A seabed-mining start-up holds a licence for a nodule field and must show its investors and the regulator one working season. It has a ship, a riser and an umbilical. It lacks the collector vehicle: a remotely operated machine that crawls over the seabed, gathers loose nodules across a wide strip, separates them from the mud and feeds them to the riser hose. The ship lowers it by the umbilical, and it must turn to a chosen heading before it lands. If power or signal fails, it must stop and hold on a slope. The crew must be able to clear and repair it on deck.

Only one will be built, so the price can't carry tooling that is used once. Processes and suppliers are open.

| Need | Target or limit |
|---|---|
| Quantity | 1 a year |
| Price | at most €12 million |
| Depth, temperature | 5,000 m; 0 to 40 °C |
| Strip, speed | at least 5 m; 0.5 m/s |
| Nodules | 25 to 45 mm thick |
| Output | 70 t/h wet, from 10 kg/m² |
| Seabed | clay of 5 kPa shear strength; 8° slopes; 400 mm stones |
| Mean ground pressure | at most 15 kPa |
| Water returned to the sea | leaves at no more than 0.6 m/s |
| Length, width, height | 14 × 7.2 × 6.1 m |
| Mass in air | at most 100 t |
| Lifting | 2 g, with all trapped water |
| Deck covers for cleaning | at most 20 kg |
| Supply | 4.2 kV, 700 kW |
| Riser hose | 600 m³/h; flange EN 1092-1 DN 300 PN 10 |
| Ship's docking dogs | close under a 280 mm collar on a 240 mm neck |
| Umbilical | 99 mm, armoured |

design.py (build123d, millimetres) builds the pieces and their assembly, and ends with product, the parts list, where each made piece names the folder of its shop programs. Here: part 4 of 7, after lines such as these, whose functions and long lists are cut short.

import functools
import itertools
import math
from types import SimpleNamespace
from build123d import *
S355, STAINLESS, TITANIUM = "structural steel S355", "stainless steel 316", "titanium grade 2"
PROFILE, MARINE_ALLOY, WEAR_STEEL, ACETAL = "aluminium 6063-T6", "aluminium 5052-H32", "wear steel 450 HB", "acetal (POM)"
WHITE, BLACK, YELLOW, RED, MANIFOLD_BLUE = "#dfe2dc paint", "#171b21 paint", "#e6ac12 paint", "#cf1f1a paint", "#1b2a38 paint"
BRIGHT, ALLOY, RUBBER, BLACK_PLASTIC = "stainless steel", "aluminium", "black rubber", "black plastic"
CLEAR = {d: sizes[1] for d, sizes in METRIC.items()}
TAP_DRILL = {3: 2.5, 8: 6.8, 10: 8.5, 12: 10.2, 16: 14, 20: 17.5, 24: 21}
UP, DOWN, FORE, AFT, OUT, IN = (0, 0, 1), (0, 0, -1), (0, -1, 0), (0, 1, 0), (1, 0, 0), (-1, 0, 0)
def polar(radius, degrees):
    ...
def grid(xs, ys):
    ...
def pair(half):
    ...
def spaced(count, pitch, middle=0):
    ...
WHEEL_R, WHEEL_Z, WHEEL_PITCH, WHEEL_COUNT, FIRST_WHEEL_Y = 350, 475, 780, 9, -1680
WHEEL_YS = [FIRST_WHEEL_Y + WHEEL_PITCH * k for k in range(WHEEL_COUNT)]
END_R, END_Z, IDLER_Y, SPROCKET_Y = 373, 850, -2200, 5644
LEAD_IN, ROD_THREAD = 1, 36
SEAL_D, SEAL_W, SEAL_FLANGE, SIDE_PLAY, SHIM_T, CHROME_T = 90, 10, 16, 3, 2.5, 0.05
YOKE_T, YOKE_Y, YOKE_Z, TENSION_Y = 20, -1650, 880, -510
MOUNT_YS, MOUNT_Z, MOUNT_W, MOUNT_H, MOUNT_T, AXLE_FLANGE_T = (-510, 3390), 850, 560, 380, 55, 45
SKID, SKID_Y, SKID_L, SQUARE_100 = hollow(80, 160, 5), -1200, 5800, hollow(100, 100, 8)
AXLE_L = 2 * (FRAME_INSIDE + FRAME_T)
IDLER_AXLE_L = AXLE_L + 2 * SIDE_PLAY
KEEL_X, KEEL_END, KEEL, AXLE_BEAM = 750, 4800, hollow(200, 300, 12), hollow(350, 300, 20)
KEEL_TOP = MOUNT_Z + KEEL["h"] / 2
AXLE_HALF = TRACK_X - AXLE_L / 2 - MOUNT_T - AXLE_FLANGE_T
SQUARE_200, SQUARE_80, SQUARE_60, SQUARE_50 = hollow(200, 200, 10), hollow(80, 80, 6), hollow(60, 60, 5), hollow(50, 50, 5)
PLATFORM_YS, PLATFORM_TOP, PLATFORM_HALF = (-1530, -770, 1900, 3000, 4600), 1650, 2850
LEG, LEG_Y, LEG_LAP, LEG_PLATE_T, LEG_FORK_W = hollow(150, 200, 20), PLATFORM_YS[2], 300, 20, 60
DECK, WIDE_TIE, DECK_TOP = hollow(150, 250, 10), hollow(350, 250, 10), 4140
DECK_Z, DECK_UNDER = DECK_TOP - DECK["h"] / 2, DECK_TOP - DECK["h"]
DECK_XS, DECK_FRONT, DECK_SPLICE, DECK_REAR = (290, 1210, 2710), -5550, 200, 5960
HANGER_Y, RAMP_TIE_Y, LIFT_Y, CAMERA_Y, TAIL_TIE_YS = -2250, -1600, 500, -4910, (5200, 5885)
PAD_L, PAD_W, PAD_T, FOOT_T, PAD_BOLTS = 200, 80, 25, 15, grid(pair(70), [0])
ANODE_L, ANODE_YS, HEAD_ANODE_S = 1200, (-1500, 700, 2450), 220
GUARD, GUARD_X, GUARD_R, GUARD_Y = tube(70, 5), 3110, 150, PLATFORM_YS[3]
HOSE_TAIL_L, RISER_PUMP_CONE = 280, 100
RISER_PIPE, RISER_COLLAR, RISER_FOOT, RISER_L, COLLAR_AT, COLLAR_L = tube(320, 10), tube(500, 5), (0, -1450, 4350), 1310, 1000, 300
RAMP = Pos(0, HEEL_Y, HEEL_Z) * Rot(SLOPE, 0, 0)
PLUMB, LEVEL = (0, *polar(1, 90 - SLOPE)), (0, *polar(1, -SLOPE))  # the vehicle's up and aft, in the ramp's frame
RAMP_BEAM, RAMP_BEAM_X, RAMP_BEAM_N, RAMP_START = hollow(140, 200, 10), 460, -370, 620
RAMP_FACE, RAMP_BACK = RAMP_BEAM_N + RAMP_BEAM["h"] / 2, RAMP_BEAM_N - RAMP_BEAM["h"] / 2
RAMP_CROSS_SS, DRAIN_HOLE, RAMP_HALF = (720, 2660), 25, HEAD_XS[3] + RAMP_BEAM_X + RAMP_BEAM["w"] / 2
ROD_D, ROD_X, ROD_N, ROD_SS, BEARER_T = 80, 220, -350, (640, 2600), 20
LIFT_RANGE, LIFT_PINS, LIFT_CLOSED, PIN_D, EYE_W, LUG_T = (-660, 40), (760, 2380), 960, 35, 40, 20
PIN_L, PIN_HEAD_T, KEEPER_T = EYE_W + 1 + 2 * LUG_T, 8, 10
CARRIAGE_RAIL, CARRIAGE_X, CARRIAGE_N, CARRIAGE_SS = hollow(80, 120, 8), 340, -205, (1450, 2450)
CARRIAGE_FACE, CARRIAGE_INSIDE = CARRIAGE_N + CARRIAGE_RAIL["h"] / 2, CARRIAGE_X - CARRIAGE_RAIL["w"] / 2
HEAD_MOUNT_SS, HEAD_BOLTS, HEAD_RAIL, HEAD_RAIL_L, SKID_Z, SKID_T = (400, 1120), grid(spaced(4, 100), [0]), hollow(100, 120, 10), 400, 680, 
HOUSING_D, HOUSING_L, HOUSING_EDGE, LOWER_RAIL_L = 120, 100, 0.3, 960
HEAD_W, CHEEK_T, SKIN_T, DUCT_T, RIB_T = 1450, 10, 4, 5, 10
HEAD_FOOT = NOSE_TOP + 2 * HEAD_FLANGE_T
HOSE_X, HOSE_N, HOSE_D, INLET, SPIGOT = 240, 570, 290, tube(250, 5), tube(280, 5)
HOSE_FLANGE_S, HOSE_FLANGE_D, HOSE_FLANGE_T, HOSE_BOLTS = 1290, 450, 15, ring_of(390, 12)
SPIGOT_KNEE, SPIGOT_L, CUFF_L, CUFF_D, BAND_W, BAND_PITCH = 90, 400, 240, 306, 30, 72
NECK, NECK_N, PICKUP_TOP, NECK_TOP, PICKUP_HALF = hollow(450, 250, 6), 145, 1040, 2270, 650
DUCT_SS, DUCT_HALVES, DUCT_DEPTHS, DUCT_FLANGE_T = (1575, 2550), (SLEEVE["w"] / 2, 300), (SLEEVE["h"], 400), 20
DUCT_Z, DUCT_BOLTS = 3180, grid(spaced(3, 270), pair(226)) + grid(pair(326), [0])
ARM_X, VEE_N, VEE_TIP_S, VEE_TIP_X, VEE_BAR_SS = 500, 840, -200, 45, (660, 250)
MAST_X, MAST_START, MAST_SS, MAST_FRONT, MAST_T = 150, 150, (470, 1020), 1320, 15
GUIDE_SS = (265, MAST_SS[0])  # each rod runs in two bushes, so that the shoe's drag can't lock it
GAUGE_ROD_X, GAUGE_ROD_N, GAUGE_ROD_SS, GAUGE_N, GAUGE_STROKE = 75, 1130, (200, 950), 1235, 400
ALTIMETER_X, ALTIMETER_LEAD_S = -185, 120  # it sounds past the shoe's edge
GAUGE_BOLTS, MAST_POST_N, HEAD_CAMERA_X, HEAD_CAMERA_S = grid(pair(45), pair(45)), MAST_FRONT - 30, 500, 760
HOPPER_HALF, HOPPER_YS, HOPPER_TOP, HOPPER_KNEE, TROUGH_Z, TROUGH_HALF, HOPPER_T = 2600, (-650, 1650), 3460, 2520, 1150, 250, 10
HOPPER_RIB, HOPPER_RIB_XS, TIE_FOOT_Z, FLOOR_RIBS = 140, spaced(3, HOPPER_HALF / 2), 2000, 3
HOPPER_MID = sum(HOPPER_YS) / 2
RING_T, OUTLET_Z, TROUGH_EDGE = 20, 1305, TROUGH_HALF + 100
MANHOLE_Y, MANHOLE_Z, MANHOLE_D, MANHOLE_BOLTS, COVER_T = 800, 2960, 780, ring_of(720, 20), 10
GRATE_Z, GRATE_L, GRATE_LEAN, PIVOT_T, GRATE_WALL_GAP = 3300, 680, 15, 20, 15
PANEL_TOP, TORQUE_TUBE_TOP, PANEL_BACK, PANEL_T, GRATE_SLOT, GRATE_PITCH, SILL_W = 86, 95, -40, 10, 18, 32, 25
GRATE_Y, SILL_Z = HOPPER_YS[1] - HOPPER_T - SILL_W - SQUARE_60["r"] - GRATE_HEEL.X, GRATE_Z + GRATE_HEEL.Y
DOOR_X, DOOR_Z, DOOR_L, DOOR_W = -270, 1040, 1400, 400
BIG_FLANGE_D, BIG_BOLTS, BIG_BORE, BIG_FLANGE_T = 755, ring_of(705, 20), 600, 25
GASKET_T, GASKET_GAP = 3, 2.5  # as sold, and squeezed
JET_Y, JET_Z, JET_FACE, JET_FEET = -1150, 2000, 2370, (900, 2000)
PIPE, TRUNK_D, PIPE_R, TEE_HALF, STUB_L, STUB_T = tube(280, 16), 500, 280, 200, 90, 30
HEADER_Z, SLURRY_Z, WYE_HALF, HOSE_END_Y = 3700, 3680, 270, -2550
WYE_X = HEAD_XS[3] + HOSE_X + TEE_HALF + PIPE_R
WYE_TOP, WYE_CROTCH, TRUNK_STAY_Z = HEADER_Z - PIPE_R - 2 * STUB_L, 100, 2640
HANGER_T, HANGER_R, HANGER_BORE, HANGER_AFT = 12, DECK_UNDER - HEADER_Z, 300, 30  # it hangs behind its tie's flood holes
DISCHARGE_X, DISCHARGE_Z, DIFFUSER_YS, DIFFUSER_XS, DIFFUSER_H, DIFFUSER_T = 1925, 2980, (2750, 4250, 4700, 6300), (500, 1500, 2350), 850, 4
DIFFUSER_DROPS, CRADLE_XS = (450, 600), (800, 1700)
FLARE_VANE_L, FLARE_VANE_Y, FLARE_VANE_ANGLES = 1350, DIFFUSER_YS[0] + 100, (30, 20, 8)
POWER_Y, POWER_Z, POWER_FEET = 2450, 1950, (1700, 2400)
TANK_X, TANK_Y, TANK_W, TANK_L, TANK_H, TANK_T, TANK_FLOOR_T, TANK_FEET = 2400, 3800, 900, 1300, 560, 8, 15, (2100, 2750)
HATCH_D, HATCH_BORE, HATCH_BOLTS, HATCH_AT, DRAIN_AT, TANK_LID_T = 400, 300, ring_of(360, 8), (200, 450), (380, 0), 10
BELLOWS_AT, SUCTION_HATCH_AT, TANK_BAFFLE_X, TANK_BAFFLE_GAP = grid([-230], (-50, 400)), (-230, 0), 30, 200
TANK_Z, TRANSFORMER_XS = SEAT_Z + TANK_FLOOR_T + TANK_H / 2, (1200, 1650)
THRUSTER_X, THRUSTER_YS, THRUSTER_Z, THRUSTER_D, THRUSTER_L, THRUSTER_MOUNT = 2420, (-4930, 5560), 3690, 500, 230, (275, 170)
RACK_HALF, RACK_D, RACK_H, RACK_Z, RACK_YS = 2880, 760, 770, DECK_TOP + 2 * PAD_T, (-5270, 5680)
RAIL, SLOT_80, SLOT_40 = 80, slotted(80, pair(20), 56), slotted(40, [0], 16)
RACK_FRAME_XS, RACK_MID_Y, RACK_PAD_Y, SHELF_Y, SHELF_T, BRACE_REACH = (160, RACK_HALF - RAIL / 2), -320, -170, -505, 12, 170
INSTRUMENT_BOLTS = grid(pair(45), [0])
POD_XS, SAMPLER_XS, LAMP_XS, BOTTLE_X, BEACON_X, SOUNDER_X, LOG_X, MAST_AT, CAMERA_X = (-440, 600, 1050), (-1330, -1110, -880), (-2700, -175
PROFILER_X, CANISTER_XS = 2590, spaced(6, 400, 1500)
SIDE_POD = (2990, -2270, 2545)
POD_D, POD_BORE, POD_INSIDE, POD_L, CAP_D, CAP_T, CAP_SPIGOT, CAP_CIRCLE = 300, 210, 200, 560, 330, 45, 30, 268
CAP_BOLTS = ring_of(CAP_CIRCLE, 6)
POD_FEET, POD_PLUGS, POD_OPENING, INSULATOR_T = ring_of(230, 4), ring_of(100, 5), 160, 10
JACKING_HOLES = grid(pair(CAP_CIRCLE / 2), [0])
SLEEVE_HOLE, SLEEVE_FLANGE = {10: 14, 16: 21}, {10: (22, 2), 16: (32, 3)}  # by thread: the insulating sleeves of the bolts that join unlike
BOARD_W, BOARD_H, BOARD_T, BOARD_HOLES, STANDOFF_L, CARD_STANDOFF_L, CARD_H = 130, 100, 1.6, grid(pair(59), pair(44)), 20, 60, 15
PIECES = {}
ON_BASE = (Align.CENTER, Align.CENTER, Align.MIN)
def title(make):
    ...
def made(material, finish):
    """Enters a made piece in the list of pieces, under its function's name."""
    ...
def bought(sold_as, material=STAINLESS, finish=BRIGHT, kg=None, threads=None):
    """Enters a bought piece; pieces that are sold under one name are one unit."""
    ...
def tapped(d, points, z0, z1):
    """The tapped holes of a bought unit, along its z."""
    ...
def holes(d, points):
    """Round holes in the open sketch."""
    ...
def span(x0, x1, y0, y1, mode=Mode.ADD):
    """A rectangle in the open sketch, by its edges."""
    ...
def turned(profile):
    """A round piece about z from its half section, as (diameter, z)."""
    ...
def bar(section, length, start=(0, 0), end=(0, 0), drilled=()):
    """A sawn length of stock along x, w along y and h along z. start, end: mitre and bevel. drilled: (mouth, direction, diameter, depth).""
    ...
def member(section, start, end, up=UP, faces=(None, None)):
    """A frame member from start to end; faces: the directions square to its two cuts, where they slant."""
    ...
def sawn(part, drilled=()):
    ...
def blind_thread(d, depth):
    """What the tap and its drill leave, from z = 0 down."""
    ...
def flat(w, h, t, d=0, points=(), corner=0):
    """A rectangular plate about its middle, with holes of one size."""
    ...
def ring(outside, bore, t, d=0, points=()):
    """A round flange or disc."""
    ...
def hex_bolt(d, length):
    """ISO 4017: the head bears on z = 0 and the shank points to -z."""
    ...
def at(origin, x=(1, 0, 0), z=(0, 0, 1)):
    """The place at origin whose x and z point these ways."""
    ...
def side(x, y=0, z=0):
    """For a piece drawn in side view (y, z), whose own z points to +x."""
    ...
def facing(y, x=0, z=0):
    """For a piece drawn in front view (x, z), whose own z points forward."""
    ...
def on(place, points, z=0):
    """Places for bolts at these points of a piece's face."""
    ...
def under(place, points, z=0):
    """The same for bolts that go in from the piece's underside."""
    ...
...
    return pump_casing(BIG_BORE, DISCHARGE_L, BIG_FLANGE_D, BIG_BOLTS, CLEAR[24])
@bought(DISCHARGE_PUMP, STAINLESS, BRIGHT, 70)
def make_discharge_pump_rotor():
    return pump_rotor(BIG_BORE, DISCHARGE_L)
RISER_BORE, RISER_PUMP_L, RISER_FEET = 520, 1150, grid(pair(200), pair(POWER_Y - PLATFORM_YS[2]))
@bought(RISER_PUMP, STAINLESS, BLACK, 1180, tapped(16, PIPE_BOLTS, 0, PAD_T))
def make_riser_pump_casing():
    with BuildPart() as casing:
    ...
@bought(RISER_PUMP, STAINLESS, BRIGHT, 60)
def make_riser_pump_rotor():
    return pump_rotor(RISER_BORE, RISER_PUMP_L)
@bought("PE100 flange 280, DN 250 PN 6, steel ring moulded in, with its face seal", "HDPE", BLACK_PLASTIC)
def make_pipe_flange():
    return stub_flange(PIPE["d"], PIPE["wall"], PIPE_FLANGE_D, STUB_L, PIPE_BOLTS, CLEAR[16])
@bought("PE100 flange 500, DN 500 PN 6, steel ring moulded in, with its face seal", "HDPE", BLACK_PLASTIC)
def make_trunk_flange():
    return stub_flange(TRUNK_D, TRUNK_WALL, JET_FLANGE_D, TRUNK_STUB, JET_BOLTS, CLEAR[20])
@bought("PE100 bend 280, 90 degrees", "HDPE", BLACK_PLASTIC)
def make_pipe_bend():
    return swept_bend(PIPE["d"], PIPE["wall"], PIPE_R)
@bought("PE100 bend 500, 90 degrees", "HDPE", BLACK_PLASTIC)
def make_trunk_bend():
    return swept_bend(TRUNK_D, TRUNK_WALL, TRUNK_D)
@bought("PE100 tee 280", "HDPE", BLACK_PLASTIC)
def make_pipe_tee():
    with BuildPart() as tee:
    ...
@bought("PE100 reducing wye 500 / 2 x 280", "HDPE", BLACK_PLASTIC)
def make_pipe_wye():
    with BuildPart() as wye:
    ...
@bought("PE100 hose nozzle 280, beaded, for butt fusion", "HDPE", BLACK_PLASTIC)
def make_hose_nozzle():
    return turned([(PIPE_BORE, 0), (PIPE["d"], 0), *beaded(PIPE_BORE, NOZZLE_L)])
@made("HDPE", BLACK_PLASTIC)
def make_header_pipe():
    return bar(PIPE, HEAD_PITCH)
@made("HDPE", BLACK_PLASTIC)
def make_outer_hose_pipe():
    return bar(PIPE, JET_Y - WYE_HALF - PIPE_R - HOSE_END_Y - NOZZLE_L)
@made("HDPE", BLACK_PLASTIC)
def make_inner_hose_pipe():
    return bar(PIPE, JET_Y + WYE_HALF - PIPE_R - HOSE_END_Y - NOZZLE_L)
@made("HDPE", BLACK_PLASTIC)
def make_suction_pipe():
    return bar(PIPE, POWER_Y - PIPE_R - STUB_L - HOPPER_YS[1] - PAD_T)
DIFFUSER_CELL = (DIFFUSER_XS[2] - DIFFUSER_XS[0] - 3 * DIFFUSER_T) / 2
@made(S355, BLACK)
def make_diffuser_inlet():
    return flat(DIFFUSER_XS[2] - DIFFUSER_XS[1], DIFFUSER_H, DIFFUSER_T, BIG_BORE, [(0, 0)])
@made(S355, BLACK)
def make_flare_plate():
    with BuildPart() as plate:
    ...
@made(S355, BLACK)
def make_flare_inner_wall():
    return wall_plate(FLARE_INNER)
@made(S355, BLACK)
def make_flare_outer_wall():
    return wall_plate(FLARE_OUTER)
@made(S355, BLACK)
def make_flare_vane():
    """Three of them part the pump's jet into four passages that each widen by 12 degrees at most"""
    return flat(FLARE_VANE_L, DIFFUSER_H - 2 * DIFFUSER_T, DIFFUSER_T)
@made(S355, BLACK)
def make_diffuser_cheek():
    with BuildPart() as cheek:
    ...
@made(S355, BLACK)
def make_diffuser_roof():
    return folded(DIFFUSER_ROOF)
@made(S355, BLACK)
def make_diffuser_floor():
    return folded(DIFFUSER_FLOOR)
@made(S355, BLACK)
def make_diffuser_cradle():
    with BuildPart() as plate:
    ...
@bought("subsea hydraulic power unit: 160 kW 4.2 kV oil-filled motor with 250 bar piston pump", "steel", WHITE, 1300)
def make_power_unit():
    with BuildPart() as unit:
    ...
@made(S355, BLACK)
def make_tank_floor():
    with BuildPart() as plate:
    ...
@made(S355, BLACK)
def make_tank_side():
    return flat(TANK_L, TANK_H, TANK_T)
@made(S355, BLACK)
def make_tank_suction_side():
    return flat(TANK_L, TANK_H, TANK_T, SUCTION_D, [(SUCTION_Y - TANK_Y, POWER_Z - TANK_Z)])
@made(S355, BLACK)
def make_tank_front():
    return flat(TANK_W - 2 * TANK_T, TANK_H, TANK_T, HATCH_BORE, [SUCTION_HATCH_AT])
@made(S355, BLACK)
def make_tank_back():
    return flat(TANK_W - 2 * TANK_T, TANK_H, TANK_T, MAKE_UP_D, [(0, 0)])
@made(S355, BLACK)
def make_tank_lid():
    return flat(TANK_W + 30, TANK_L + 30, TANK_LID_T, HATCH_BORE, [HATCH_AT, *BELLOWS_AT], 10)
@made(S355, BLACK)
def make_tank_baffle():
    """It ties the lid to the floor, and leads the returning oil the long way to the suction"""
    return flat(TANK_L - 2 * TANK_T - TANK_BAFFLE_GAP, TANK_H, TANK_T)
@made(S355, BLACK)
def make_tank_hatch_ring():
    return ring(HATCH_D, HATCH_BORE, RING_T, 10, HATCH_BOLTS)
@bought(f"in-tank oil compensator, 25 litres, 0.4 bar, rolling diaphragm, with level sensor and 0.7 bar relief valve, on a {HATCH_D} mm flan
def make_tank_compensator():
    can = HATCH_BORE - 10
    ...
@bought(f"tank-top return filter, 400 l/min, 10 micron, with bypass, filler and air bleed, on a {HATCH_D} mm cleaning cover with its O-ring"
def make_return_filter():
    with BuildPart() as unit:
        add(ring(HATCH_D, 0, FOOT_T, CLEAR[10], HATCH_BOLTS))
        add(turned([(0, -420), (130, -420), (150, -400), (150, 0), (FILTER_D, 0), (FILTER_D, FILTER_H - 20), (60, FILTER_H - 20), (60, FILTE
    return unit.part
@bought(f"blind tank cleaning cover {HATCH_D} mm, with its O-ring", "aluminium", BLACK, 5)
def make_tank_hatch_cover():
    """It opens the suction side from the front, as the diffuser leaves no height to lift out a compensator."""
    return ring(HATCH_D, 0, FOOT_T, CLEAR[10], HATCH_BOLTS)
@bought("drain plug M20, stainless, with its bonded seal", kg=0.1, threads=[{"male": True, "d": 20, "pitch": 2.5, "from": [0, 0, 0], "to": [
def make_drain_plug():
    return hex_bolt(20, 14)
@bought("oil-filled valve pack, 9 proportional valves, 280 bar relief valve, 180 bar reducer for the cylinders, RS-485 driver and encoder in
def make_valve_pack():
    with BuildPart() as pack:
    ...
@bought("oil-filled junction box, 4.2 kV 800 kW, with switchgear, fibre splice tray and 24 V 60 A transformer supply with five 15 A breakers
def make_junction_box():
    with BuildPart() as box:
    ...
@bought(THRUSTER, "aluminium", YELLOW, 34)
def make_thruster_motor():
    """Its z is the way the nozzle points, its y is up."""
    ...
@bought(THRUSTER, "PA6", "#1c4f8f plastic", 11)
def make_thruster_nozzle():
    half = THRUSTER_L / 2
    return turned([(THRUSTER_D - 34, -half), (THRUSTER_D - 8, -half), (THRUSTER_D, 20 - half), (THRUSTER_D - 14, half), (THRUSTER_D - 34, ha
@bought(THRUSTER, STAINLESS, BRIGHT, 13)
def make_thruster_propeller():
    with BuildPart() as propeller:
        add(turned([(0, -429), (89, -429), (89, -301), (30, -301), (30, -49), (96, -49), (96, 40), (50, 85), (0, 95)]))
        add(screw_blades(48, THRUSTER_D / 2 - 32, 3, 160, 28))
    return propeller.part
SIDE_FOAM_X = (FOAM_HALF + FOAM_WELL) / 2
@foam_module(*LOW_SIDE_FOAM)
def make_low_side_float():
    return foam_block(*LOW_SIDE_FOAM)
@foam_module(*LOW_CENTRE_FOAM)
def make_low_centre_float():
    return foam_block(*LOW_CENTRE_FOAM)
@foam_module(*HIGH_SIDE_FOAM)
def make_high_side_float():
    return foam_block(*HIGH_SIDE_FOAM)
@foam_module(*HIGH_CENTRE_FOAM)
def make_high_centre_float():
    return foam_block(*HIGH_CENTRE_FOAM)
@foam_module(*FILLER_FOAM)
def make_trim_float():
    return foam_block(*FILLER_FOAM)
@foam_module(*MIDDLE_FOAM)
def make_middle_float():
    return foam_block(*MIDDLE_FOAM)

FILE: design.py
# ---------------------------------------------------------------- Instrument racks

RACK_FRONT, RACK_MIDDLE = RAIL / 2 - RACK_D, (RACK_FRAME_XS[0] + RACK_FRAME_XS[1]) / 2
SHELF_L, SHELF_EDGES = RACK_FRAME_XS[1] - RACK_FRAME_XS[0] - RAIL, (RAIL - RACK_D, RACK_MID_Y - RAIL / 2)
# The profiles are welded, with no slot nuts or corner screws
RACK_BRACE = member(SLOT_40, (BRACE_REACH, 0, 0), (0, 0, BRACE_REACH), faces=(UP, OUT))


@made(PROFILE, ALLOY)
def make_rack_rail():
    return bar(SLOT_80, 2 * RACK_HALF)


@made(PROFILE, ALLOY)
def make_rack_shelf_rail():
    return bar(SLOT_80, SHELF_L)


@made(PROFILE, ALLOY)
def make_rack_lower_cross_rail():
    return bar(SLOT_80, RACK_D - 2 * RAIL)


@made(PROFILE, ALLOY)
def make_rack_upper_cross_rail():
    return bar(SLOT_80, RACK_D - RAIL)


@made(PROFILE, ALLOY)
def make_rack_post():
    return bar(SLOT_80, RACK_H - 2 * RAIL)


@made(PROFILE, ALLOY)
def make_rack_brace():
    return sawn(RACK_BRACE)


MAST_H = 1020


@made(PROFILE, ALLOY)
def make_rack_mast():
    return bar(SLOT_40, MAST_H)


@made(MARINE_ALLOY, ALLOY)
def make_rack_foot():
    with BuildPart() as foot:
        with BuildSketch():
            span(*pair(45), RACK_MID_Y - RAIL / 2, 0)
            holes(SLEEVE_HOLE[16], [(0, RACK_PAD_Y + x) for x, _ in PAD_BOLTS])
        extrude(amount=PAD_T - 5)
    return foot.part


@made(ACETAL, "white plastic")
def make_rack_insulator():
    return flat(PAD_L, PAD_W, 5, CLEAR[16], PAD_BOLTS, 10)


@made(ACETAL, "white plastic")
def make_bottle_insulator():
    return ring(120, 0, INSULATOR_T, CLEAR[10], INSTRUMENT_BOLTS)


def insulating_sleeve(d, length):
    """Its flange bears on z = 0, under the bolt's head."""
    (flange, t), outside = SLEEVE_FLANGE[d], SLEEVE_HOLE[d] - 0.5
    return turned([(d + 0.5, -length), (outside, -length), (outside, 0), (flange, 0), (flange, t), (d + 0.5, t)])


@bought("flanged insulating sleeve M10 x 11, glass epoxy", "FR4", "green plastic")
def make_insulating_sleeve_m10():
    return insulating_sleeve(10, 11)


@bought("flanged insulating sleeve M16 x 19, glass epoxy", "FR4", "green plastic")
def make_insulating_sleeve_m16():
    return insulating_sleeve(16, 19)


@made(MARINE_ALLOY, ALLOY)
def make_rack_bracket():
    return flat(2 * RACK_FRAME_XS[0] - RAIL, 130, SHELF_T, CLEAR[10], INSTRUMENT_BOLTS)


def shelf(middle, instruments, pods=(), windows=()):
    with BuildPart() as plate:
        with BuildSketch():
            span(middle - SHELF_L / 2, middle + SHELF_L / 2, *SHELF_EDGES)
            for x in instruments:
                holes(SLEEVE_HOLE[10] if x == BOTTLE_X else CLEAR[10], [(x + dx, SHELF_Y) for dx, _ in INSTRUMENT_BOLTS])
            for x in pods:
                holes(POD_OPENING, [(x, SHELF_Y)])
                holes(SLEEVE_HOLE[10], [(x + dx, SHELF_Y + dy) for dx, dy in POD_FEET])
            with Locations(*grid(windows, [sum(SHELF_EDGES) / 2])):
                RectangleRounded(200, 240, 30, mode=Mode.SUBTRACT)
        extrude(amount=SHELF_T)
    return plate.part


@made(MARINE_ALLOY, ALLOY)
def make_starboard_shelf():
    return shelf(-RACK_MIDDLE, [BOTTLE_X, *SAMPLER_XS, *LAMP_XS[:2]], POD_XS[:1], (-2000, -1540))


@made(MARINE_ALLOY, ALLOY)
def make_port_shelf():
    return shelf(RACK_MIDDLE, [BEACON_X, SOUNDER_X, LOG_X, PROFILER_X, *LAMP_XS[2:]], POD_XS[1:], [320])


@made(MARINE_ALLOY, ALLOY)
def make_canister_shelf():
    return shelf(RACK_MIDDLE, CANISTER_XS, windows=spaced(5, 400, 1500))


# Each instrument stands on a round foot with two M10 holes
INSTRUMENT_THREADS = tapped(10, INSTRUMENT_BOLTS, 0, 20)


def instrument(profile, *extras):
    with BuildPart() as body:
        add(turned([(0, 0), (120, 0), (120, 24), *profile]))
        for extra in extras:
            add(extra)
        with Locations(*INSTRUMENT_BOLTS):
            Cylinder(5, 20, align=ON_BASE, mode=Mode.SUBTRACT)
    return body.part


@bought("inertial navigation unit in a titanium bottle, 24 V 20 W", TITANIUM, BRIGHT, 32, INSTRUMENT_THREADS)
def make_navigation_unit():
    bottle = turned([(0, -240), (190, -240), (190, -215), (180, -215), (180, 215), (190, 215), (190, 240), (60, 240), (60, 300), (0, 300)])
    return instrument([(90, 24), (90, 90), (0, 90)], side(0, 0, 160) * bottle)


@bought("water sampler with turbidity meter, 24 V 10 W", ACETAL, BLACK_PLASTIC, 6, INSTRUMENT_THREADS)
def make_water_sampler():
    probe = turned([(0, 0), (18, 0), (18, 250), (0, 250)])
    return instrument([(70, 24), (70, 110), (170, 120), (170, 150), (125, 160), (125, 270), (135, 270), (135, 330), (0, 330)], Pos(72, 0, 140) * probe)


@bought("acoustic transponder, 24 V 30 W", "aluminium", YELLOW, 9, INSTRUMENT_THREADS)
def make_transponder():
    return instrument([(110, 24), (110, 300), (135, 310), (135, 400), (90, 440), (0, 440)])


@bought("flasher and radio beacon, 24 V 3 W", ACETAL, "#4a1620 plastic", 1.5, INSTRUMENT_THREADS)
def make_flasher():
    return instrument([(70, 24), (70, 170), (50, 185), (0, 185)])


@bought("altimeter, 24 V 5 W", ACETAL, BLACK_PLASTIC, 1.6, INSTRUMENT_THREADS)
def make_altimeter():
    return instrument([(90, 24), (90, 100), (104, 105), (104, 130), (0, 130)])


@bought("scanning sonar, 24 V 20 W", ACETAL, BLACK_PLASTIC, 9, INSTRUMENT_THREADS)
def make_scanning_sonar():
    return instrument([(150, 24), (150, 190), (180, 200), (180, 320), (130, 360), (0, 360)])


@bought("Doppler velocity log, 24 V 15 W", "aluminium", WHITE, 14, INSTRUMENT_THREADS)
def make_doppler_log():
    return instrument([(170, 24), (170, 130), (220, 160), (220, 200), (120, 235), (0, 235)])


@bought("acoustic current profiler, 24 V 15 W", "aluminium", WHITE, 28, INSTRUMENT_THREADS)
def make_current_profiler():
    return instrument([(120, 50), (280, 60), (280, 400), (320, 410), (320, 470), (200, 520), (0, 520)])


@bought("subsea LED lamp, 24 V 24 W", "aluminium", ALLOY, 3, INSTRUMENT_THREADS)
def make_lamp():
    head = turned([(0, -70), (80, -70), (90, 20), (140, 50), (140, 80), (124, 80), (124, 72), (0, 72)])
    return instrument([(40, 24), (40, 110), (0, 110)], Pos(0, 0, 130) * Rot(-55, 0, 0) * head)


@bought("subsea camera on a tilt mount, 24 V 12 W", TITANIUM, BLACK, 8, INSTRUMENT_THREADS)
def make_camera():
    body = turned([(0, -150), (100, -150), (100, 90), (125, 100), (125, 170), (100, 170), (100, 160), (0, 160)])
    return instrument([(50, 24), (50, 130), (0, 130)], Pos(0, 0, 150) * Rot(75, 0, 0) * body)


@bought("multibeam sonar, projector and receiver on their bracket, 24 V 45 W", "aluminium", "#6d1a22 paint", 42, INSTRUMENT_THREADS)
def make_multibeam_sonar():
    with BuildPart() as array:
        with Locations((0, 40, 0)):
            Box(150, 460, 120)
        with Locations((0, -270, 60)):
            Box(480, 130, 130)
        fillet(array.edges(), 12)
        with Locations((0, -130, -45)):
            Box(110, 380, 110)
    return instrument([(70, 24), (70, 330), (0, 330)], Pos(0, -20, 380) * Rot(-35, 0, 0) * array.part)


@bought("oil compensator, 12 litres, 0.4 bar", "HDPE", BLACK_PLASTIC, 14, INSTRUMENT_THREADS)
def make_compensator():
    return instrument([(120, 90), (200, 100), (200, 230), (215, 230), (215, 270), (200, 270), (200, 470), (140, 510), (50, 510), (50, 560), (0, 560)])


@bought("pan-and-tilt camera with lamp, 24 V 36 W", "aluminium", BLACK, 18)
def make_pan_tilt_camera():
    with BuildPart() as camera:
        add(flat(PAD_L, PAD_W, FOOT_T, CLEAR[16], PAD_BOLTS, 10))
        add(turned([(0, 0), (70, 0), (70, 170), (120, 180), (120, 380), (0, 380)]))
        with Locations(*[Pos(x, 0, 350) * Rot(60, 0, 0) for x in pair(90)]):
            Cylinder(45, 220)
    return camera.part


# ---------------------------------------------------------------- Electronics pods

POD_RING_CORD, POD_GROOVE = 5, (POD_BORE - 8, 12, 18)  # groove: diameter, and from and to along the spigot
POD_SEAL_Z = sum(POD_GROOVE[1:]) / 2


# Turned profiles, as (diameter, depth from the end face)
CAP_FIT = POD_BORE - 0.1
CAP_INNER = [(CAP_FIT - 4, 0), (CAP_FIT, 2), (CAP_FIT, CAP_SPIGOT), (CAP_D - 2 * LEAD_IN, CAP_SPIGOT), (CAP_D, CAP_SPIGOT + LEAD_IN)]
POD_SEAT = [(POD_BORE + 2, 0), (POD_BORE, 3), (POD_BORE, CAP_SPIGOT + 5), (POD_INSIDE, CAP_SPIGOT + 10)]
POD_THREAD, BOARD_THREAD, PLUG_THREAD = 20, 8, 22


@made(TITANIUM, BRIGHT)
def make_pod_tube():
    with BuildPart() as pod:
        end = POD_SEAT[::-1] + chamfered(POD_D)
        add(turned(end + [(d, POD_L - z) for d, z in end[::-1]]))
        with Locations(*on(Location(), CAP_BOLTS, POD_L), *under(Location(), CAP_BOLTS)):
            add(blind_thread(8, POD_THREAD), mode=Mode.SUBTRACT)
    return pod.part


def pod_cap():
    """Its face bears on the tube at z = 0 and its spigot points up."""
    root, low, high = POD_GROOVE
    with BuildPart() as cap:
        add(turned([(d, CAP_SPIGOT - depth) for d, depth in [(0, 0), *CAP_INNER]] + [(d, depth - CAP_T) for d, depth in [(0, 0), *chamfered(CAP_D)][::-1]]))
        add(turned([(root, low), (POD_BORE, low), (POD_BORE, high), (root, high)]), mode=Mode.SUBTRACT)
        with Locations(*[(x, y, -CAP_T) for x, y in CAP_BOLTS]):
            Cylinder(CLEAR[8] / 2, CAP_T, align=ON_BASE, mode=Mode.SUBTRACT)
    return cap.part


@made(TITANIUM, BRIGHT)
def make_pod_lid():
    """With the vent plug out, two M10 screws in the flange's jacking threads draw it out of the tube."""
    with BuildPart() as cap:
        add(pod_cap())
        with Locations(*[(x, y, -CAP_T) for x, y in JACKING_HOLES]):
            Cylinder(5, CAP_T, align=ON_BASE, mode=Mode.SUBTRACT)
            Cylinder(CLEAR[10] / 2, CAP_T - POD_THREAD, align=ON_BASE, mode=Mode.SUBTRACT)
        with Locations((0, 0, -CAP_T)):
            Cylinder(5, POD_THREAD, align=ON_BASE, mode=Mode.SUBTRACT)
            Cylinder(TAP_DRILL[10] / 2, CAP_T + CAP_SPIGOT, align=ON_BASE, mode=Mode.SUBTRACT)
    return cap.part


@bought("vent plug M10, 600 bar, with its O-ring", TITANIUM, BRIGHT, 0.02, [{"male": True, "d": 10, "pitch": 1.5, "from": [0, 0, 0], "to": [0, 0, -16]}])
def make_vent_plug():
    return hex_bolt(10, 16)


@made(TITANIUM, BRIGHT)
def make_pod_base():
    with BuildPart() as cap:
        add(pod_cap())
        with Locations(*under(Location(), POD_FEET, -CAP_T)):
            add(blind_thread(10, POD_THREAD), mode=Mode.SUBTRACT)
        with Locations(*on(Location(), BOARD_HOLES, CAP_SPIGOT)):
            add(blind_thread(3, BOARD_THREAD), mode=Mode.SUBTRACT)
        with Locations(*[(x, y, -CAP_T) for x, y in POD_PLUGS]):
            Cylinder(8, PLUG_THREAD, align=ON_BASE, mode=Mode.SUBTRACT)
            Cylinder(TAP_DRILL[16] / 2, CAP_T + CAP_SPIGOT, align=ON_BASE, mode=Mode.SUBTRACT)
    return cap.part


@made(ACETAL, "white plastic")
def make_pod_insulator():
    with BuildPart() as disc:
        with BuildSketch():
            Circle(CAP_D / 2)
            holes(POD_OPENING, [(0, 0)])
            holes(CLEAR[10], POD_FEET)
            holes(22, CAP_BOLTS)
        extrude(amount=INSULATOR_T)
    return disc.part


@bought(f"ORING {POD_GROOVE[0]}x{POD_RING_CORD}", "rubber NBR", RUBBER)
def make_pod_seal():
    with BuildPart() as seal:
        Torus((POD_GROOVE[0] + POD_RING_CORD) / 2, POD_RING_CORD / 2)
    return seal.part


PLUG_THREADS = [{"male": True, "d": 16, "pitch": 2, "from": [0, 0, 0], "to": [0, 0, -18]}]


def bulkhead_connector(plug):
    with BuildPart() as connector:
        add(turned([(8, -18), (16, -18), (16, 0), (24, 0), (24, 30), (plug, 30), (plug, 75), (18, 95), (0, 95), (0, 10), (8, 10)]))
        with BuildSketch():
            RegularPolygon(13.5, 6, major_radius=False)
            Circle(4, mode=Mode.SUBTRACT)
        extrude(amount=10)
    return connector.part


@bought("wet-mate bulkhead connector M16, 8 pins, keyed, 600 bar, with its plug", TITANIUM, "#b3261e plastic", 0.2, PLUG_THREADS)
def make_pod_connector():
    return bulkhead_connector(32)


@bought("hybrid bulkhead connector M16, two 15 A pins and an optical contact, keyed, 600 bar, with its plug", TITANIUM, "#b3261e plastic", 0.3, PLUG_THREADS)
def make_pod_inlet():
    return bulkhead_connector(36)


@made("FR4", "green plastic")
def make_pod_board():
    return flat(BOARD_W, BOARD_H, BOARD_T, 3.2, BOARD_HOLES)


@bought("fibre multiplexer card: Ethernet, video and 8 serial ports on one fibre, 24 V 10 W", "FR4", "green plastic", 0.2)
def make_multiplexer_card():
    with BuildPart() as card:
        add(make_pod_board())
        Box(BOARD_W - 26, BOARD_H - 10, CARD_H, align=ON_BASE)  # its parts and sockets, drawn as a block
    return card.part


def standoff_entry(length):
    stud = {"male": True, "d": 3, "pitch": 0.5, "from": [0, 0, 0], "to": [0, 0, -6]}
    return bought(f"hexagon standoff M3 x {length}, male and female", "brass", "brass", threads=[stud, *tapped(3, [(0, 0)], length, length - 8)])


def standoff(length):
    with BuildPart() as post:
        with BuildSketch():
            RegularPolygon(2.75, 6, major_radius=False)
        extrude(amount=length)
        Cylinder(1.5, 6, align=(Align.CENTER, Align.CENTER, Align.MAX))
        with Locations((0, 0, length - 8)):
            Cylinder(1.5, 8, align=ON_BASE, mode=Mode.SUBTRACT)
    return post.part


@standoff_entry(STANDOFF_L)
def make_board_standoff():
    return standoff(STANDOFF_L)


@standoff_entry(CARD_STANDOFF_L)
def make_card_standoff():
    return standoff(CARD_STANDOFF_L)


# ---------------------------------------------------------------- Fasteners

@bought("ISO4017 M8x60")
def make_bolt_m8x60():
    return hex_bolt(8, 60)


@bought("ISO4017 M10x20")
def make_bolt_m10x20():
    return hex_bolt(10, 20)


@bought("ISO4017 M10x25")
def make_bolt_m10x25():
    return hex_bolt(10, 25)


@bought("ISO4017 M10x30")
def make_bolt_m10x30():
    return hex_bolt(10, 30)


@bought("ISO4017 M10x40")
def make_bolt_m10x40():
    return hex_bolt(10, 40)


@bought("ISO4017 M12x25")
def make_bolt_m12x25():
    return hex_bolt(12, 25)


@bought("ISO4017 M12x30")
def make_bolt_m12x30():
    return hex_bolt(12, 30)


@bought("ISO4017 M12x35")
def make_bolt_m12x35():
    return hex_bolt(12, 35)


@bought("ISO4017 M12x55")
def make_bolt_m12x55():
    return hex_bolt(12, 55)


@bought("ISO4017 M16x35")
def make_bolt_m16x35():
    return hex_bolt(16, 35)


@bought("ISO4017 M16x40")
def make_bolt_m16x40():
    return hex_bolt(16, 40)


@bought("ISO4017 M16x45")
def make_bolt_m16x45():
    return hex_bolt(16, 45)


@bought("ISO4017 M16x50")
def make_bolt_m16x50():
    return hex_bolt(16, 50)


@bought("ISO4017 M16x80")
def make_bolt_m16x80():
    return hex_bolt(16, 80)


@bought("ISO4017 M20x35")
def make_bolt_m20x35():
    return hex_bolt(20, 35)


@bought("ISO4017 M20x40")
def make_bolt_m20x40():
    return hex_bolt(20, 40)


@bought("ISO4017 M20x45")
def make_bolt_m20x45():
    return hex_bolt(20, 45)


@bought("ISO4017 M20x50")
def make_bolt_m20x50():
    return hex_bolt(20, 50)


@bought("ISO4017 M20x60")
def make_bolt_m20x60():
    return hex_bolt(20, 60)


@bought("ISO4017 M20x180")
def make_bolt_m20x180():
    return hex_bolt(20, 180)


@bought("ISO4017 M20x300")
def make_bolt_m20x300():
    return hex_bolt(20, 300)


@bought("ISO4017 M24x55")
def make_bolt_m24x55():
    return hex_bolt(24, 55)


@bought("ISO4017 M24x80")
def make_bolt_m24x80():
    return hex_bolt(24, 80)


@bought("ISO4017 M24x100")
def make_bolt_m24x100():
    return hex_bolt(24, 100)


@bought("ISO4762 M3x6")
def make_screw_m3x6():
    with BuildPart() as screw:
        add(turned([(0, -6), (3, -6), (3, 0), (5.5, 0), (5.5, 3), (0, 3)]))
        with BuildSketch(Plane.XY.offset(3)):
            RegularPolygon(1.25, 6, major_radius=False)
        extrude(amount=-1.6, mode=Mode.SUBTRACT)
    return screw.part


@bought("ISO4032 M16")
def make_nut_m16():
    with BuildPart() as nut:
        with BuildSketch():
            RegularPolygon(12, 6, major_radius=False)
            Circle(8, mode=Mode.SUBTRACT)
        extrude(amount=14.8)
    return nut.part


# ---------------------------------------------------------------- Assembly sheet

COPIES, JOINS, CABLES, CONTACTS = [], [], [], {}


def reflected(vector):
    return Vector(-vector.X, vector.Y, vector.Z)


@functools.cache
def symmetry(make):
    """The axis across which a piece is its own mirror image, and the middle of its box."""
    middle = make().bounding_box().center()
    centres = [tuple(face.center(CenterOf.MASS) - middle) for face in make().faces()]
    for axis in (2, 1, 0)[make is make_pod_board:]:  # a board keeps its parts upward
        images = ([-v if k == axis else v for k, v in enumerate(centre)] for centre in centres)
        if all(any(math.dist(image, centre) < 0.05 for centre in centres) for image in images):
            return axis, middle
    return 0, Vector()  # a rotor keeps its hand on both sides


def twin(make, place):
    """The place of the same piece on the other side of x = 0."""
    axis, middle = symmetry(make)
    plane = Plane(place * Pos(middle))
    x, _, z = [reflected(v) * (-1 if k == axis else 1) for k, v in enumerate((plane.x_dir, plane.y_dir, plane.z_dir))]
    return at(reflected(plane.origin), x, z) * Pos(-middle)


def turn(place, way):
    return (place * Pos(way)).position - place.position


def units(name, parents, *places, way=UP, moves=False, both=False, aside=True, body=None):
    """Sub-assemblies in each parent. moves: each is a body. both: with a mirrored one to starboard. aside: built aside and put in whole."""
    new = []
    for parent, flip, place in itertools.product(parents, (False, True)[:1 + both], places or [Location()]):
        label = f"{name} {len(new) + 1}" if len(parents) * (1 + both) * max(len(places), 1) > 1 else name
        new.append(SimpleNamespace(name=label, parent=parent, place=parent.place * place, flip=parent.flip != flip, way=way,
                                   body=label if moves else body or parent.body, aside=aside, steps=[]))
    return new


def world(unit, point):
    """A point of a unit, in the vehicle's frame."""
    point = (unit.place * Pos(point)).position
    return [round(v, 3) for v in (reflected(point) if unit.flip else point)]


def heading(unit, way):
    """A direction of a unit, in the vehicle's frame."""
    way = turn(unit.place, Vector(way).normalized())
    return [round(v, 6) for v in (reflected(way) if unit.flip else way)]


def touch(a, b):
    """Whether two copies meet on more than an edge. Pairs that lie alike are measured once."""
    shared = sorted(min(highs) - max(lows) for lows, highs in zip(zip(a.low, b.low), zip(a.high, b.high)))
    if shared[0] < -0.5 or shared[1] * shared[2] < 5:
        return False
    relative = (a.place.inverse() * b.place).wrapped.Transformation()
    key = (a.make, b.make, *[round(relative.Value(row, column), 3) for row in (1, 2, 3) for column in (1, 2, 3, 4)])
    if key not in CONTACTS:
        CONTACTS[key] = a.shape.distance_to(b.shape) < 0.3
    return CONTACTS[key]


def put(make, where, *places, way=None, singly=None, both=False, with_last=False, **joins):
    """Copies of a piece at these places in each unit, as the next step of that unit.
    way: where it comes from in the unit's frame (a list for several moves, a word if it is laid in place); left out, along its own z.
    singly: each copy is a step, and comes by these moves in its own frame.
    both: also mirrored across the unit's x = 0. with_last: it is part of the bought unit before it. joins: weld=[pieces], press=[pieces], ..."""
    name, box, before, new = title(make), make().bounding_box(), len(names(make)), []
    corners = [Vector(corner).to_pnt() for corner in itertools.product(*zip(box.min, box.max))]
    for unit, flip in itertools.product(where, (False, True)[:1 + both]):
        for k, place in enumerate(places or [Location()]):
            moves = [turn(place, move) for move in singly or [UP]] if way is None else [] if isinstance(way, str) else [Vector(v) for v in (way if isinstance(way, list) else [way])]
            place = unit.place * (twin(make, place) if flip else place)
            place = twin(make, place) if unit.flip else place
            placed = [Vector(gp.Transformed(place.wrapped.Transformation())) for gp in corners]
            spread = list(zip(*placed))
            copy = SimpleNamespace(name=f"{name}-{before + len(new) + 1}", make=make, unit=unit, place=place, rank=len(COPIES), corners=placed,
                                   shape=Part(make().wrapped.Moved(place.wrapped)), low=[min(v) for v in spread], high=[max(v) for v in spread],
                                   moves=[[v * move.length for v in heading(unit, reflected(move) if flip else move)] for move in moves],
                                   laid=way if isinstance(way, str) else None, singly=singly, with_last=with_last)
            for kind, others in joins.items():
                JOINS.extend([copy.name, other.name, kind] for other in COPIES if other.make in others and other.unit.body == unit.body and touch(copy, other))
            COPIES.append(copy)
            new.append(copy.shape)
    return new


def names(make, unit=None):
    """The copies of a piece, or those in one unit and its sub-units."""
    inside = lambda u: u is unit or u is not None and inside(u.parent)
    return [copy.name for copy in COPIES if copy.make is make and (unit is None or inside(copy.unit))]


def way_in(moves, copies):
    """The words of a step. A move of length 1 gives only the direction: the copies then travel their own length."""
    if len(moves) > 1:
        return {"path": moves}
    way = Vector(moves[0])
    reach = [way.dot(corner) for copy in copies for corner in copy.corners]
    return {"from": list(way.normalized()), "travel": round(way.length if way.length > 2 else max(reach) - min(reach) + 20)}

def sequence(top):
    """The order of assembly: each group is put into its parent once its last piece is in."""
    home = lambda unit: unit if unit.aside else home(unit.parent)
    chain = lambda unit: [] if unit is top else [home(unit)] * (home(unit) is not top) + chain(home(unit).parent if home(unit) is not top else top)
    last = {group.name: copy.rank for copy in COPIES for group in chain(copy.unit)}
    order, previous = [], {}
    for copy in COPIES:
        group = home(copy.unit)
        steps = order if group is top else group.steps
        how = {"in_place": copy.laid} if copy.laid else way_in(copy.moves, [copy])
        mates = previous.get(group.name, [])
        if copy.with_last:
            near = lambda other: math.dist(other.place.position, copy.place.position)
            host = min((c for c in COPIES[:copy.rank] if PIECES[title(c.make)].get("bought") == PIECES[title(copy.make)]["bought"] and not c.with_last), key=near)
            next(step for step in steps if host.name in step.get("put", ()))["put"].append(copy.name)
        elif mates and not copy.singly and mates[0].make is copy.make and steps[-1] == {"put": steps[-1]["put"], **how} and not any(touch(copy, mate) for mate in mates):
            steps[-1]["put"].append(copy.name)
            mates.append(copy)
        else:
            steps.append({"put": [copy.name], **how})
            previous[group.name] = [copy]
        for done in chain(copy.unit):
            if last[done.name] == copy.rank:
                parent = home(done.parent)
                frame = SimpleNamespace(place=done.parent.place, flip=done.flip)
                moves = [[v * Vector(move).length for v in heading(frame, move)] for move in (done.way if isinstance(done.way, list) else [done.way])]
                order.append({"group": done.name, "steps": done.steps})
                (order if parent is top else parent.steps).append({"put": ["@" + done.name], **way_in(moves, [c for c in COPIES if any(u is done for u in chain(c.unit))])})
                previous[parent.name] = []
    return order


def cable(d, finish, *corners, hand=1):
    """A cable or hose through its corners, each a point on the frame or (unit, point). Its bends are as wide as its legs allow, up to 8 d.
    hand = -1 mirrors the points on the frame to starboard."""
    bodies = [corner[0].body if len(corner) == 2 else "frame" for corner in corners]
    points = [Vector(world(*corner)) if len(corner) == 2 else Vector(corner[0] * hand, *corner[1:]) for corner in corners]
    legs = [b - a for a, b in zip(points, points[1:])]
    ways = [leg.normalized() for leg in legs]
    wants = [0] + [math.tan(math.radians(a.get_angle(b) / 2)) for a, b in zip(ways, ways[1:])] + [0]
    radii = [0.98 * leg.length / (wants[k] + wants[k + 1] + 1e-6) for k, leg in enumerate(legs)]
    through = [(bodies[0], points[0], ways[0])]
    for k in range(1, len(legs)):
        back = max(wants[k] * min(8 * d, radii[k - 1], radii[k]), min(d, legs[k - 1].length / 50, legs[k].length / 50))
        through += [(bodies[k], points[k] - ways[k - 1] * back, ways[k - 1]), (bodies[k], points[k] + ways[k] * back, ways[k])]
    through.append((bodies[-1], points[-1], ways[-1]))
    for k in reversed(range(0, len(through), 2)):
        if (through[k + 1][1] - through[k][1]).length < d:
            del through[k + (k == 0)]  # no straight is left between two bends
    CABLES.append({"d": d, "finish": finish, "through": [[body, [round(v, 1) for v in point], [round(v, 4) for v in way]] for body, point, way in through]})


def joint(unit, kind="hinge", axis=UP, **more):
    """The joint of a moving unit, at its origin."""
    return {"name": unit.name, "type": kind, "on": unit.parent.body, "moves": unit.body, "at": world(unit, (0, 0, 0)), "axis": heading(unit, axis), **more}


def driven(moving, fixed_piece, moving_piece, rated, peak, speed, brake=False):
    """A drive for each of these units; the copies of its two pieces were put in the same order."""
    pairs = [by for by in zip(names(fixed_piece), names(moving_piece)) if any(c.name == by[1] and c.unit.body in [u.body for u in moving] for c in COPIES)]
    return [{"joint": unit.name, "by": list(by), "rated": rated, "peak": peak, "speed": speed, "brake": brake} for unit, by in zip(moving, pairs)]


# ---------------------------------------------------------------- Places

def across(x0, y, z):
    """For a bar that runs to port from x0."""
    return Pos(x0, y, z)


def lengthwise(x, y0, z):
    """For a bar that runs aft from y0; on the ramp, up the slope."""
    return at((x, y0, z), AFT, UP)


def upright(x, y, z0):
    """For a bar that rises from z0; on the ramp, square to the slope."""
    return at((x, y, z0), UP, AFT)


def aft(x, y, z):
    """For a round piece whose z points aft; on the ramp, up the slope."""
    return at((x, y, z), OUT, AFT)


def bolted(places, points=PAD_BOLTS, z=FOOT_T):
    """Bolts on each of these places."""
    return [bolt for place in places for bolt in on(place, points, z)]


def around(place, points, z):
    """Bolts on a flange, each with its x pointing to its own side."""
    return [place * Pos(x, y, z) * Rot(0, 0, 180 * (x < 0)) for x, y in points]


def radial(place, points, z):
    """Bolts on a flange, each with its x pointing away from the pipe."""
    return [place * Pos(x, y, z) * Rot(0, 0, math.degrees(math.atan2(y, x))) for x, y in points]


def lifted(places, z):
    return [place * Pos(0, 0, z) for place in places]


FLIP, HALF_TURN, QUARTER_TURN = Rot(180, 0, 0), Rot(0, 0, 180), Rot(0, 0, 90)
HALVES, OFF_RAMP = (Location(), FLIP), RAMP.inverse()
AHEAD = tuple(-Vector(LEVEL))
OFF_FLANGE = [(0, 0, 70), (250, 0, 0)]  # a bolt's way: out of its hole, then aside
PAST_CROSSHEAD = [(0, -150, 0), (0, 0, 400)]
BETWEEN_GROUSERS = [(0, 0, 40), (0, 86, 0), (0, 0, -200)]  # a wing bolt's way: out of its hole, along the chain, and out through the gap between the belts

# Frame
BEAM_HALF = SQUARE_200["h"] / 2
CROSS_BEAMS = [RAMP * across(-RAMP_HALF, s, RAMP_BACK - BEAM_HALF) for s in RAMP_CROSS_SS]
BAY_XS = [x + DECK["w"] / 2 for x in (-DECK_XS[0], *DECK_XS[:2])]
HOPPER_PADS = [Pos(KEEL_X, y, KEEL_TOP) for y in (HOPPER_YS[0] + PAD_W / 2 + 10, HOPPER_YS[1] - PAD_W / 2 - 10)]
CRADLE_PADS = [Pos(x, PLATFORM_YS[4], PLATFORM_TOP) * QUARTER_TURN for x in CRADLE_XS]
ANODE_PADS = [Pos(x, y, MOUNT_Z - KEEL["h"] / 2) * QUARTER_TURN * FLIP for x, y in grid(pair(KEEL_X), ANODE_YS)]
ANODE_PADS += [Pos(0, y, PLATFORM_TOP - SQUARE_200["h"]) * FLIP for y in PLATFORM_YS[3:]]
CAMERA_PAD = Pos(0, CAMERA_Y, DECK_UNDER) * FLIP
RACKS = [Pos(0, RACK_YS[0], RACK_Z), Pos(0, RACK_YS[1], RACK_Z) * HALF_TURN]
RACK_PADS = [Pos(x, RACK_PAD_Y, DECK_TOP - RACK_Z) * QUARTER_TURN for x in DECK_XS]
JET_SEATS, POWER_SEATS, TANK_SEATS = grid(JET_FEET, PLATFORM_YS[:2]), grid(POWER_FEET, PLATFORM_YS[2:4]), grid(TANK_FEET, PLATFORM_YS[3:])
RISER_SEATS = [(x, POWER_Y + y) for x, y in RISER_FEET if x > 0]
JUNCTION = Pos(sum(TRANSFORMER_XS) / 2, sum(TAIL_TIE_YS) / 2, DECK_UNDER) * FLIP
STAY_PADS = [side(x - FOOT_T - PAD_T, GUARD_Y, z) for x, z in zip(GUARD_LEGS, GUARD_ZS)]
THRUSTERS = [at((THRUSTER_X, y, THRUSTER_Z), (-way, -1, 0), (-1, way, 0)) for y, way in zip(THRUSTER_YS, pair(1))]
THRUSTER_LUGS = [Pos(THRUSTER_LUG_X, y - way * (THRUSTER_LUG_X - THRUSTER_X), THRUSTER_Z + THRUSTER_MOUNT[0] + PAD_T / 2) * Rot(90 + 90 * way, 0, 0) * Pos(0, 0, -PAD_T / 2)
                 for y, way in zip(THRUSTER_YS, pair(1))]
THRUSTER_SEAT = at((0, THRUSTER_MOUNT[0], -THRUSTER_MOUNT[1]), OUT, FORE)
RISER = at(RISER_FOOT, OUT, RISER_WAY)
LEG_FACES = spaced(2, LEG["h"], LEG_Y)
RISER_CUFF, PUMP_CUFF = RISER * FLIP * Pos(0, 0, RIB_T + HOSE_TAIL_L - CUFF_L), Pos(0, 0, PAD_T + RISER_PUMP_L + RISER_PUMP_CONE)

# Tracks
AXLES, IDLER_AXLE = [side(-AXLE_L / 2, y, WHEEL_Z) for y in WHEEL_YS], side(-IDLER_AXLE_L / 2, IDLER_Y, END_Z)
AXLE_KEEPERS = lifted([IDLER_AXLE], IDLER_AXLE_L) + lifted(AXLES, AXLE_L)
SEAL_FLOOR = SEAL_FLANGE - SEAL_SEAT[2][1]
TENSIONER = facing(TENSION_Y - YOKE_T / 2, 0, YOKE_Z)
AXLE_FLANGES = [side(AXLE_HALF, y, MOUNT_Z) for y in MOUNT_YS]

# Lifts, heads and ducts, in the ramp's frame
LIFT_FOOT = aft(0, LIFT_PINS[0], ROD_N)
LIFT_PIN_PLACES = [side(PIN_L / 2, s, ROD_N) for s in LIFT_PINS]
PIN_END = Pos(0, 0, -PIN_L) * FLIP
ROD_KEEPERS = [facing(ROD_SS[0], ROD_X, ROD_N), aft(ROD_X, ROD_SS[1], ROD_N)]
CARRIAGE_HOUSINGS = [aft(ROD_X, s + (BEARER_T - HOUSING_L) / 2, ROD_N) for s in CARRIAGE_SS]
MOUNT_PLATES = [Pos(0, s, CARRIAGE_FACE) for s in HEAD_MOUNT_SS]
SKID_PLACE = OFF_RAMP * Pos(0, (RAMP * CARRIAGE_SIDE.place).position.Y + 45, SKID_Z)
HEAD_ANODE_PAD = Pos(0, HEAD_ANODE_S, PICKUP_NS[0]) * FLIP
HEAD_FLANGES, HOSE_FLANGE = facing(HEAD_FOOT), facing(HOSE_FLANGE_S + HOSE_FLANGE_T, HOSE_X, HOSE_N)
SPIGOT_CUFF = at(SPIGOT_BEND + Vector(HOSE_X, 0, 0) + Vector(PLUMB) * (SPIGOT_L - CUFF_L), OUT, PLUMB)
PIPE_CUFF = OFF_RAMP * at((HOSE_X, HOSE_END_Y + CUFF_L, HEADER_Z), IN, FORE)
HANGER = OFF_RAMP * facing(HANGER_Y + HANGER_AFT + HANGER_T / 2, 0, HEADER_Z)
HANGER_FACES = [HANGER * Pos(x, 0, HANGER_T) for x in pair(HOSE_X)]
BANDS = spaced(3, BAND_PITCH, (CUFF_L - BAND_W) / 2)
DUCT_MIDDLE, DUCT_JOINT, DUCT_OUTLET = Pos(0, 0, NECK_N), facing(DUCT_SS[1] + DUCT_FLANGE_T, 0, NECK_N), OFF_RAMP * facing(DUCT_END + DUCT_FLANGE_T, 0, DUCT_Z)
MOUTH_PAD = facing(DUCT_SS[0], RAMP_BEAM_X, NECK_N) * QUARTER_TURN
GAUGE_FOOT = Pos(ARM_X, HEAD_MOUNT_SS[1], ARM_FOOT_N) * QUARTER_TURN
GAUGE_HOUSINGS = [face * Pos(0, 0, -HOUSING_L / 2) for face in (facing(GUIDE_SS[0] + MAST_T / 2, GAUGE_ROD_X, GAUGE_ROD_N), aft(GAUGE_ROD_X, GUIDE_SS[1] + MAST_T / 2, GAUGE_ROD_N))]
GAUGE_CYLINDER_PLACE, ALTIMETER = aft(0, MAST_SS[1] + MAST_T, GAUGE_N), facing(GAUGE_ROD_SS[0] - MAST_T, ALTIMETER_X, GAUGE_ROD_N)
HEAD_CAMERA = aft(HEAD_CAMERA_X, HEAD_CAMERA_S, MAST_POST_N) * Rot(0, 0, -90)

# Hopper and pipes
MANHOLE, DISCHARGE = side(HOPPER_HALF, MANHOLE_Y, MANHOLE_Z), aft(DISCHARGE_X, HOPPER_YS[1], DISCHARGE_Z)
OUTLET = aft(0, HOPPER_YS[1], OUTLET_Z)
FLOOR_RIB_PLACES = [Pos(0, HOPPER_MID, 0) * HOPPER_FLOOR.place * facing(y + FOOT_T / 2, 0, -HOPPER_RIB / 2) for y in spaced(FLOOR_RIBS, FLOOR_L / (FLOOR_RIBS + 1), FLOOR_L / 2)]
COVER, DIFFUSER_FLANGE = MANHOLE * Pos(0, 0, RING_T + GASKET_GAP), facing(DIFFUSER_YS[0], DISCHARGE_X, DISCHARGE_Z)
FLARE_VANES = [Pos(x, FLARE_VANE_Y, DISCHARGE_Z) * Rot(0, 0, angle) * side(-DIFFUSER_T / 2, FLARE_VANE_L / 2) for x, angle in zip(spaced(3, BIG_BORE / 4, DISCHARGE_X), FLARE_VANE_ANGLES)]
GRATE = at((0, GRATE_Y, GRATE_Z), (0, *polar(1, GRATE_LEAN - 90)), OUT)
GRATE_SEAT, GRATE_PIN = side(HOPPER_HALF, GRATE_Y, GRATE_Z), side(PIN_L / 2, GRATE_Y, GRATE_Z)
GRATE_BARS = [at((x, PANEL_BACK + section["h"] / 2, GRATE_ENDS[0]), UP, FORE) for x, section in ((TORQUE_TUBE_TOP + SQUARE_100["w"] / 2, SQUARE_100), (GRATE_L - SQUARE_60["w"] / 2, SQUARE_60))]
DOOR = facing(HOPPER_MID, DOOR_X, DOOR_Z)
DOOR_BEARINGS = [DOOR * FLIP * Pos(0, 0, DOOR_L / 2 + END_PLAY), DOOR * Pos(0, 0, DOOR_L / 2 + 0.5)]
PIVOT_PINS = [GRATE_PIN, DOOR_BEARINGS[1] * Pos(0, 0, RING_T)]
JET_OUTLET = side(JET_FACE, JET_Y, JET_Z)
HEADER_YS = [JET_Y + y for y in pair(WYE_HALF)]
HEADER_JOINTS = [Pos(WYE_X, y, WYE_TOP + STUB_L) for y in HEADER_YS]
TANK_TOP = Pos(TANK_X, TANK_Y, TANK_Z + TANK_H / 2 + TANK_LID_T)
VALVE_PAD, HATCH = TANK_TOP * Pos(HATCH_AT[0], -150, 0), TANK_TOP * Pos(*HATCH_AT)
BELLOWS = [TANK_TOP * Pos(*point) for point in BELLOWS_AT]
SUCTION_HATCH = facing(TANK_Y - TANK_L / 2, TANK_X, TANK_Z) * Pos(*SUCTION_HATCH_AT)
DIFFUSER_CELL_XS = spaced(2, DIFFUSER_CELL + DIFFUSER_T, (DIFFUSER_XS[0] + DIFFUSER_XS[2]) / 2)

# Floats: each row's place and bolts
FLOAT_ROWS = [Pos(0, y, DECK_TOP) * Rot(0, 0, 90 - 90 * way) for y, way, _ in FOAM_ROWS]
SIDE_FLOATS = [Pos(SIDE_FOAM_X, 0, 0) * row for row in FLOAT_ROWS]


def float_bolts(xs, *rows):
    return [Pos(x, FOAM_ROWS[k][0] + FOAM_ROWS[k][1] * y, DECK_UNDER) * FLIP for k in rows for x in xs for y in FOAM_ROWS[k][2]]


# Racks and pods, in the rack's frame
RAIL_HALF, RACK_TOP_Z = RAIL / 2, RACK_H - RAIL / 2
RACK_CORNERS = [(x, y, z, ahead, rise) for x in RACK_FRAME_XS for y, ahead in ((-RAIL, -1), (RAIL - RACK_D, 1)) for z, rise in ((RAIL, 1), (RACK_H - RAIL, -1))]
RACK_BRACES = [at((x, y, z), (0, ahead, 0), (0, 0, rise)) * RACK_BRACE.place for x, y, z, ahead, rise in RACK_CORNERS if rise < 0]
RACK_BRACES += [at((RACK_FRAME_XS[0] + RAIL_HALF, RACK_FRONT, z), OUT, (0, 0, rise)) * RACK_BRACE.place for z, rise in ((RAIL, 1), (RACK_H - RAIL, -1))]
SHELF = Pos(0, 0, RAIL - SHELF_T)
SONAR_BRACKET, MAST_BRACKET = Pos(0, SHELF_Y, SHELF_T) * FLIP, Pos(MAST_AT, RAIL + 20 - RACK_D, RAIL + MAST_H)
CAMERA_BRACKET = Pos(CAMERA_X, RACK_FRONT + RAIL, RACK_H)
TAIL_BRACKET = at((-CAMERA_X, RACK_FRONT - SHELF_T / 2, RACK_H + RACK_FRAME_XS[0] - RAIL_HALF), UP, AFT)
POD_FLOOR = Pos(0, 0, INSULATOR_T + CAP_T)
POD_CAPS = [POD_FLOOR, POD_FLOOR * Pos(0, 0, POD_L) * FLIP]
BOARD_TOP = POD_FLOOR * Pos(0, 0, CAP_SPIGOT + STANDOFF_L + BOARD_T)


def standing(*xs):
    return [Pos(x, SHELF_Y, RAIL) for x in xs]


def hanging(*xs):
    return [Pos(x, SHELF_Y, RAIL - SHELF_T) * FLIP for x in xs]


def from_behind(places, points=INSTRUMENT_BOLTS, grip=SHELF_T):
    """Bolts that go through a plate into what stands on it."""
    return [bolt for place in places for bolt in under(place, points, -grip)]


ON_SHELVES = standing(*SAMPLER_XS, BEACON_X, SOUNDER_X, PROFILER_X) + hanging(LOG_X, *LAMP_XS) + lifted([MAST_BRACKET, CAMERA_BRACKET], SHELF_T)
RACK_SLEEVES, SIDE_POD_SLEEVES = from_behind(standing(*POD_XS), POD_FEET) + from_behind(standing(BOTTLE_X)), from_behind([Pos(SIDE_POD)], POD_FEET)
FOOT_SLEEVES = bolted([rack * pad for rack in RACKS for pad in RACK_PADS], z=2 * PAD_T)
SONAR = RACKS[0] * SONAR_BRACKET * Pos(0, 0, SHELF_T)


if __name__ == "__main__":
    top = SimpleNamespace(name="vehicle", parent=None, place=Location(), flip=False, body="frame", aside=True, steps=[])
    vehicle = [top]
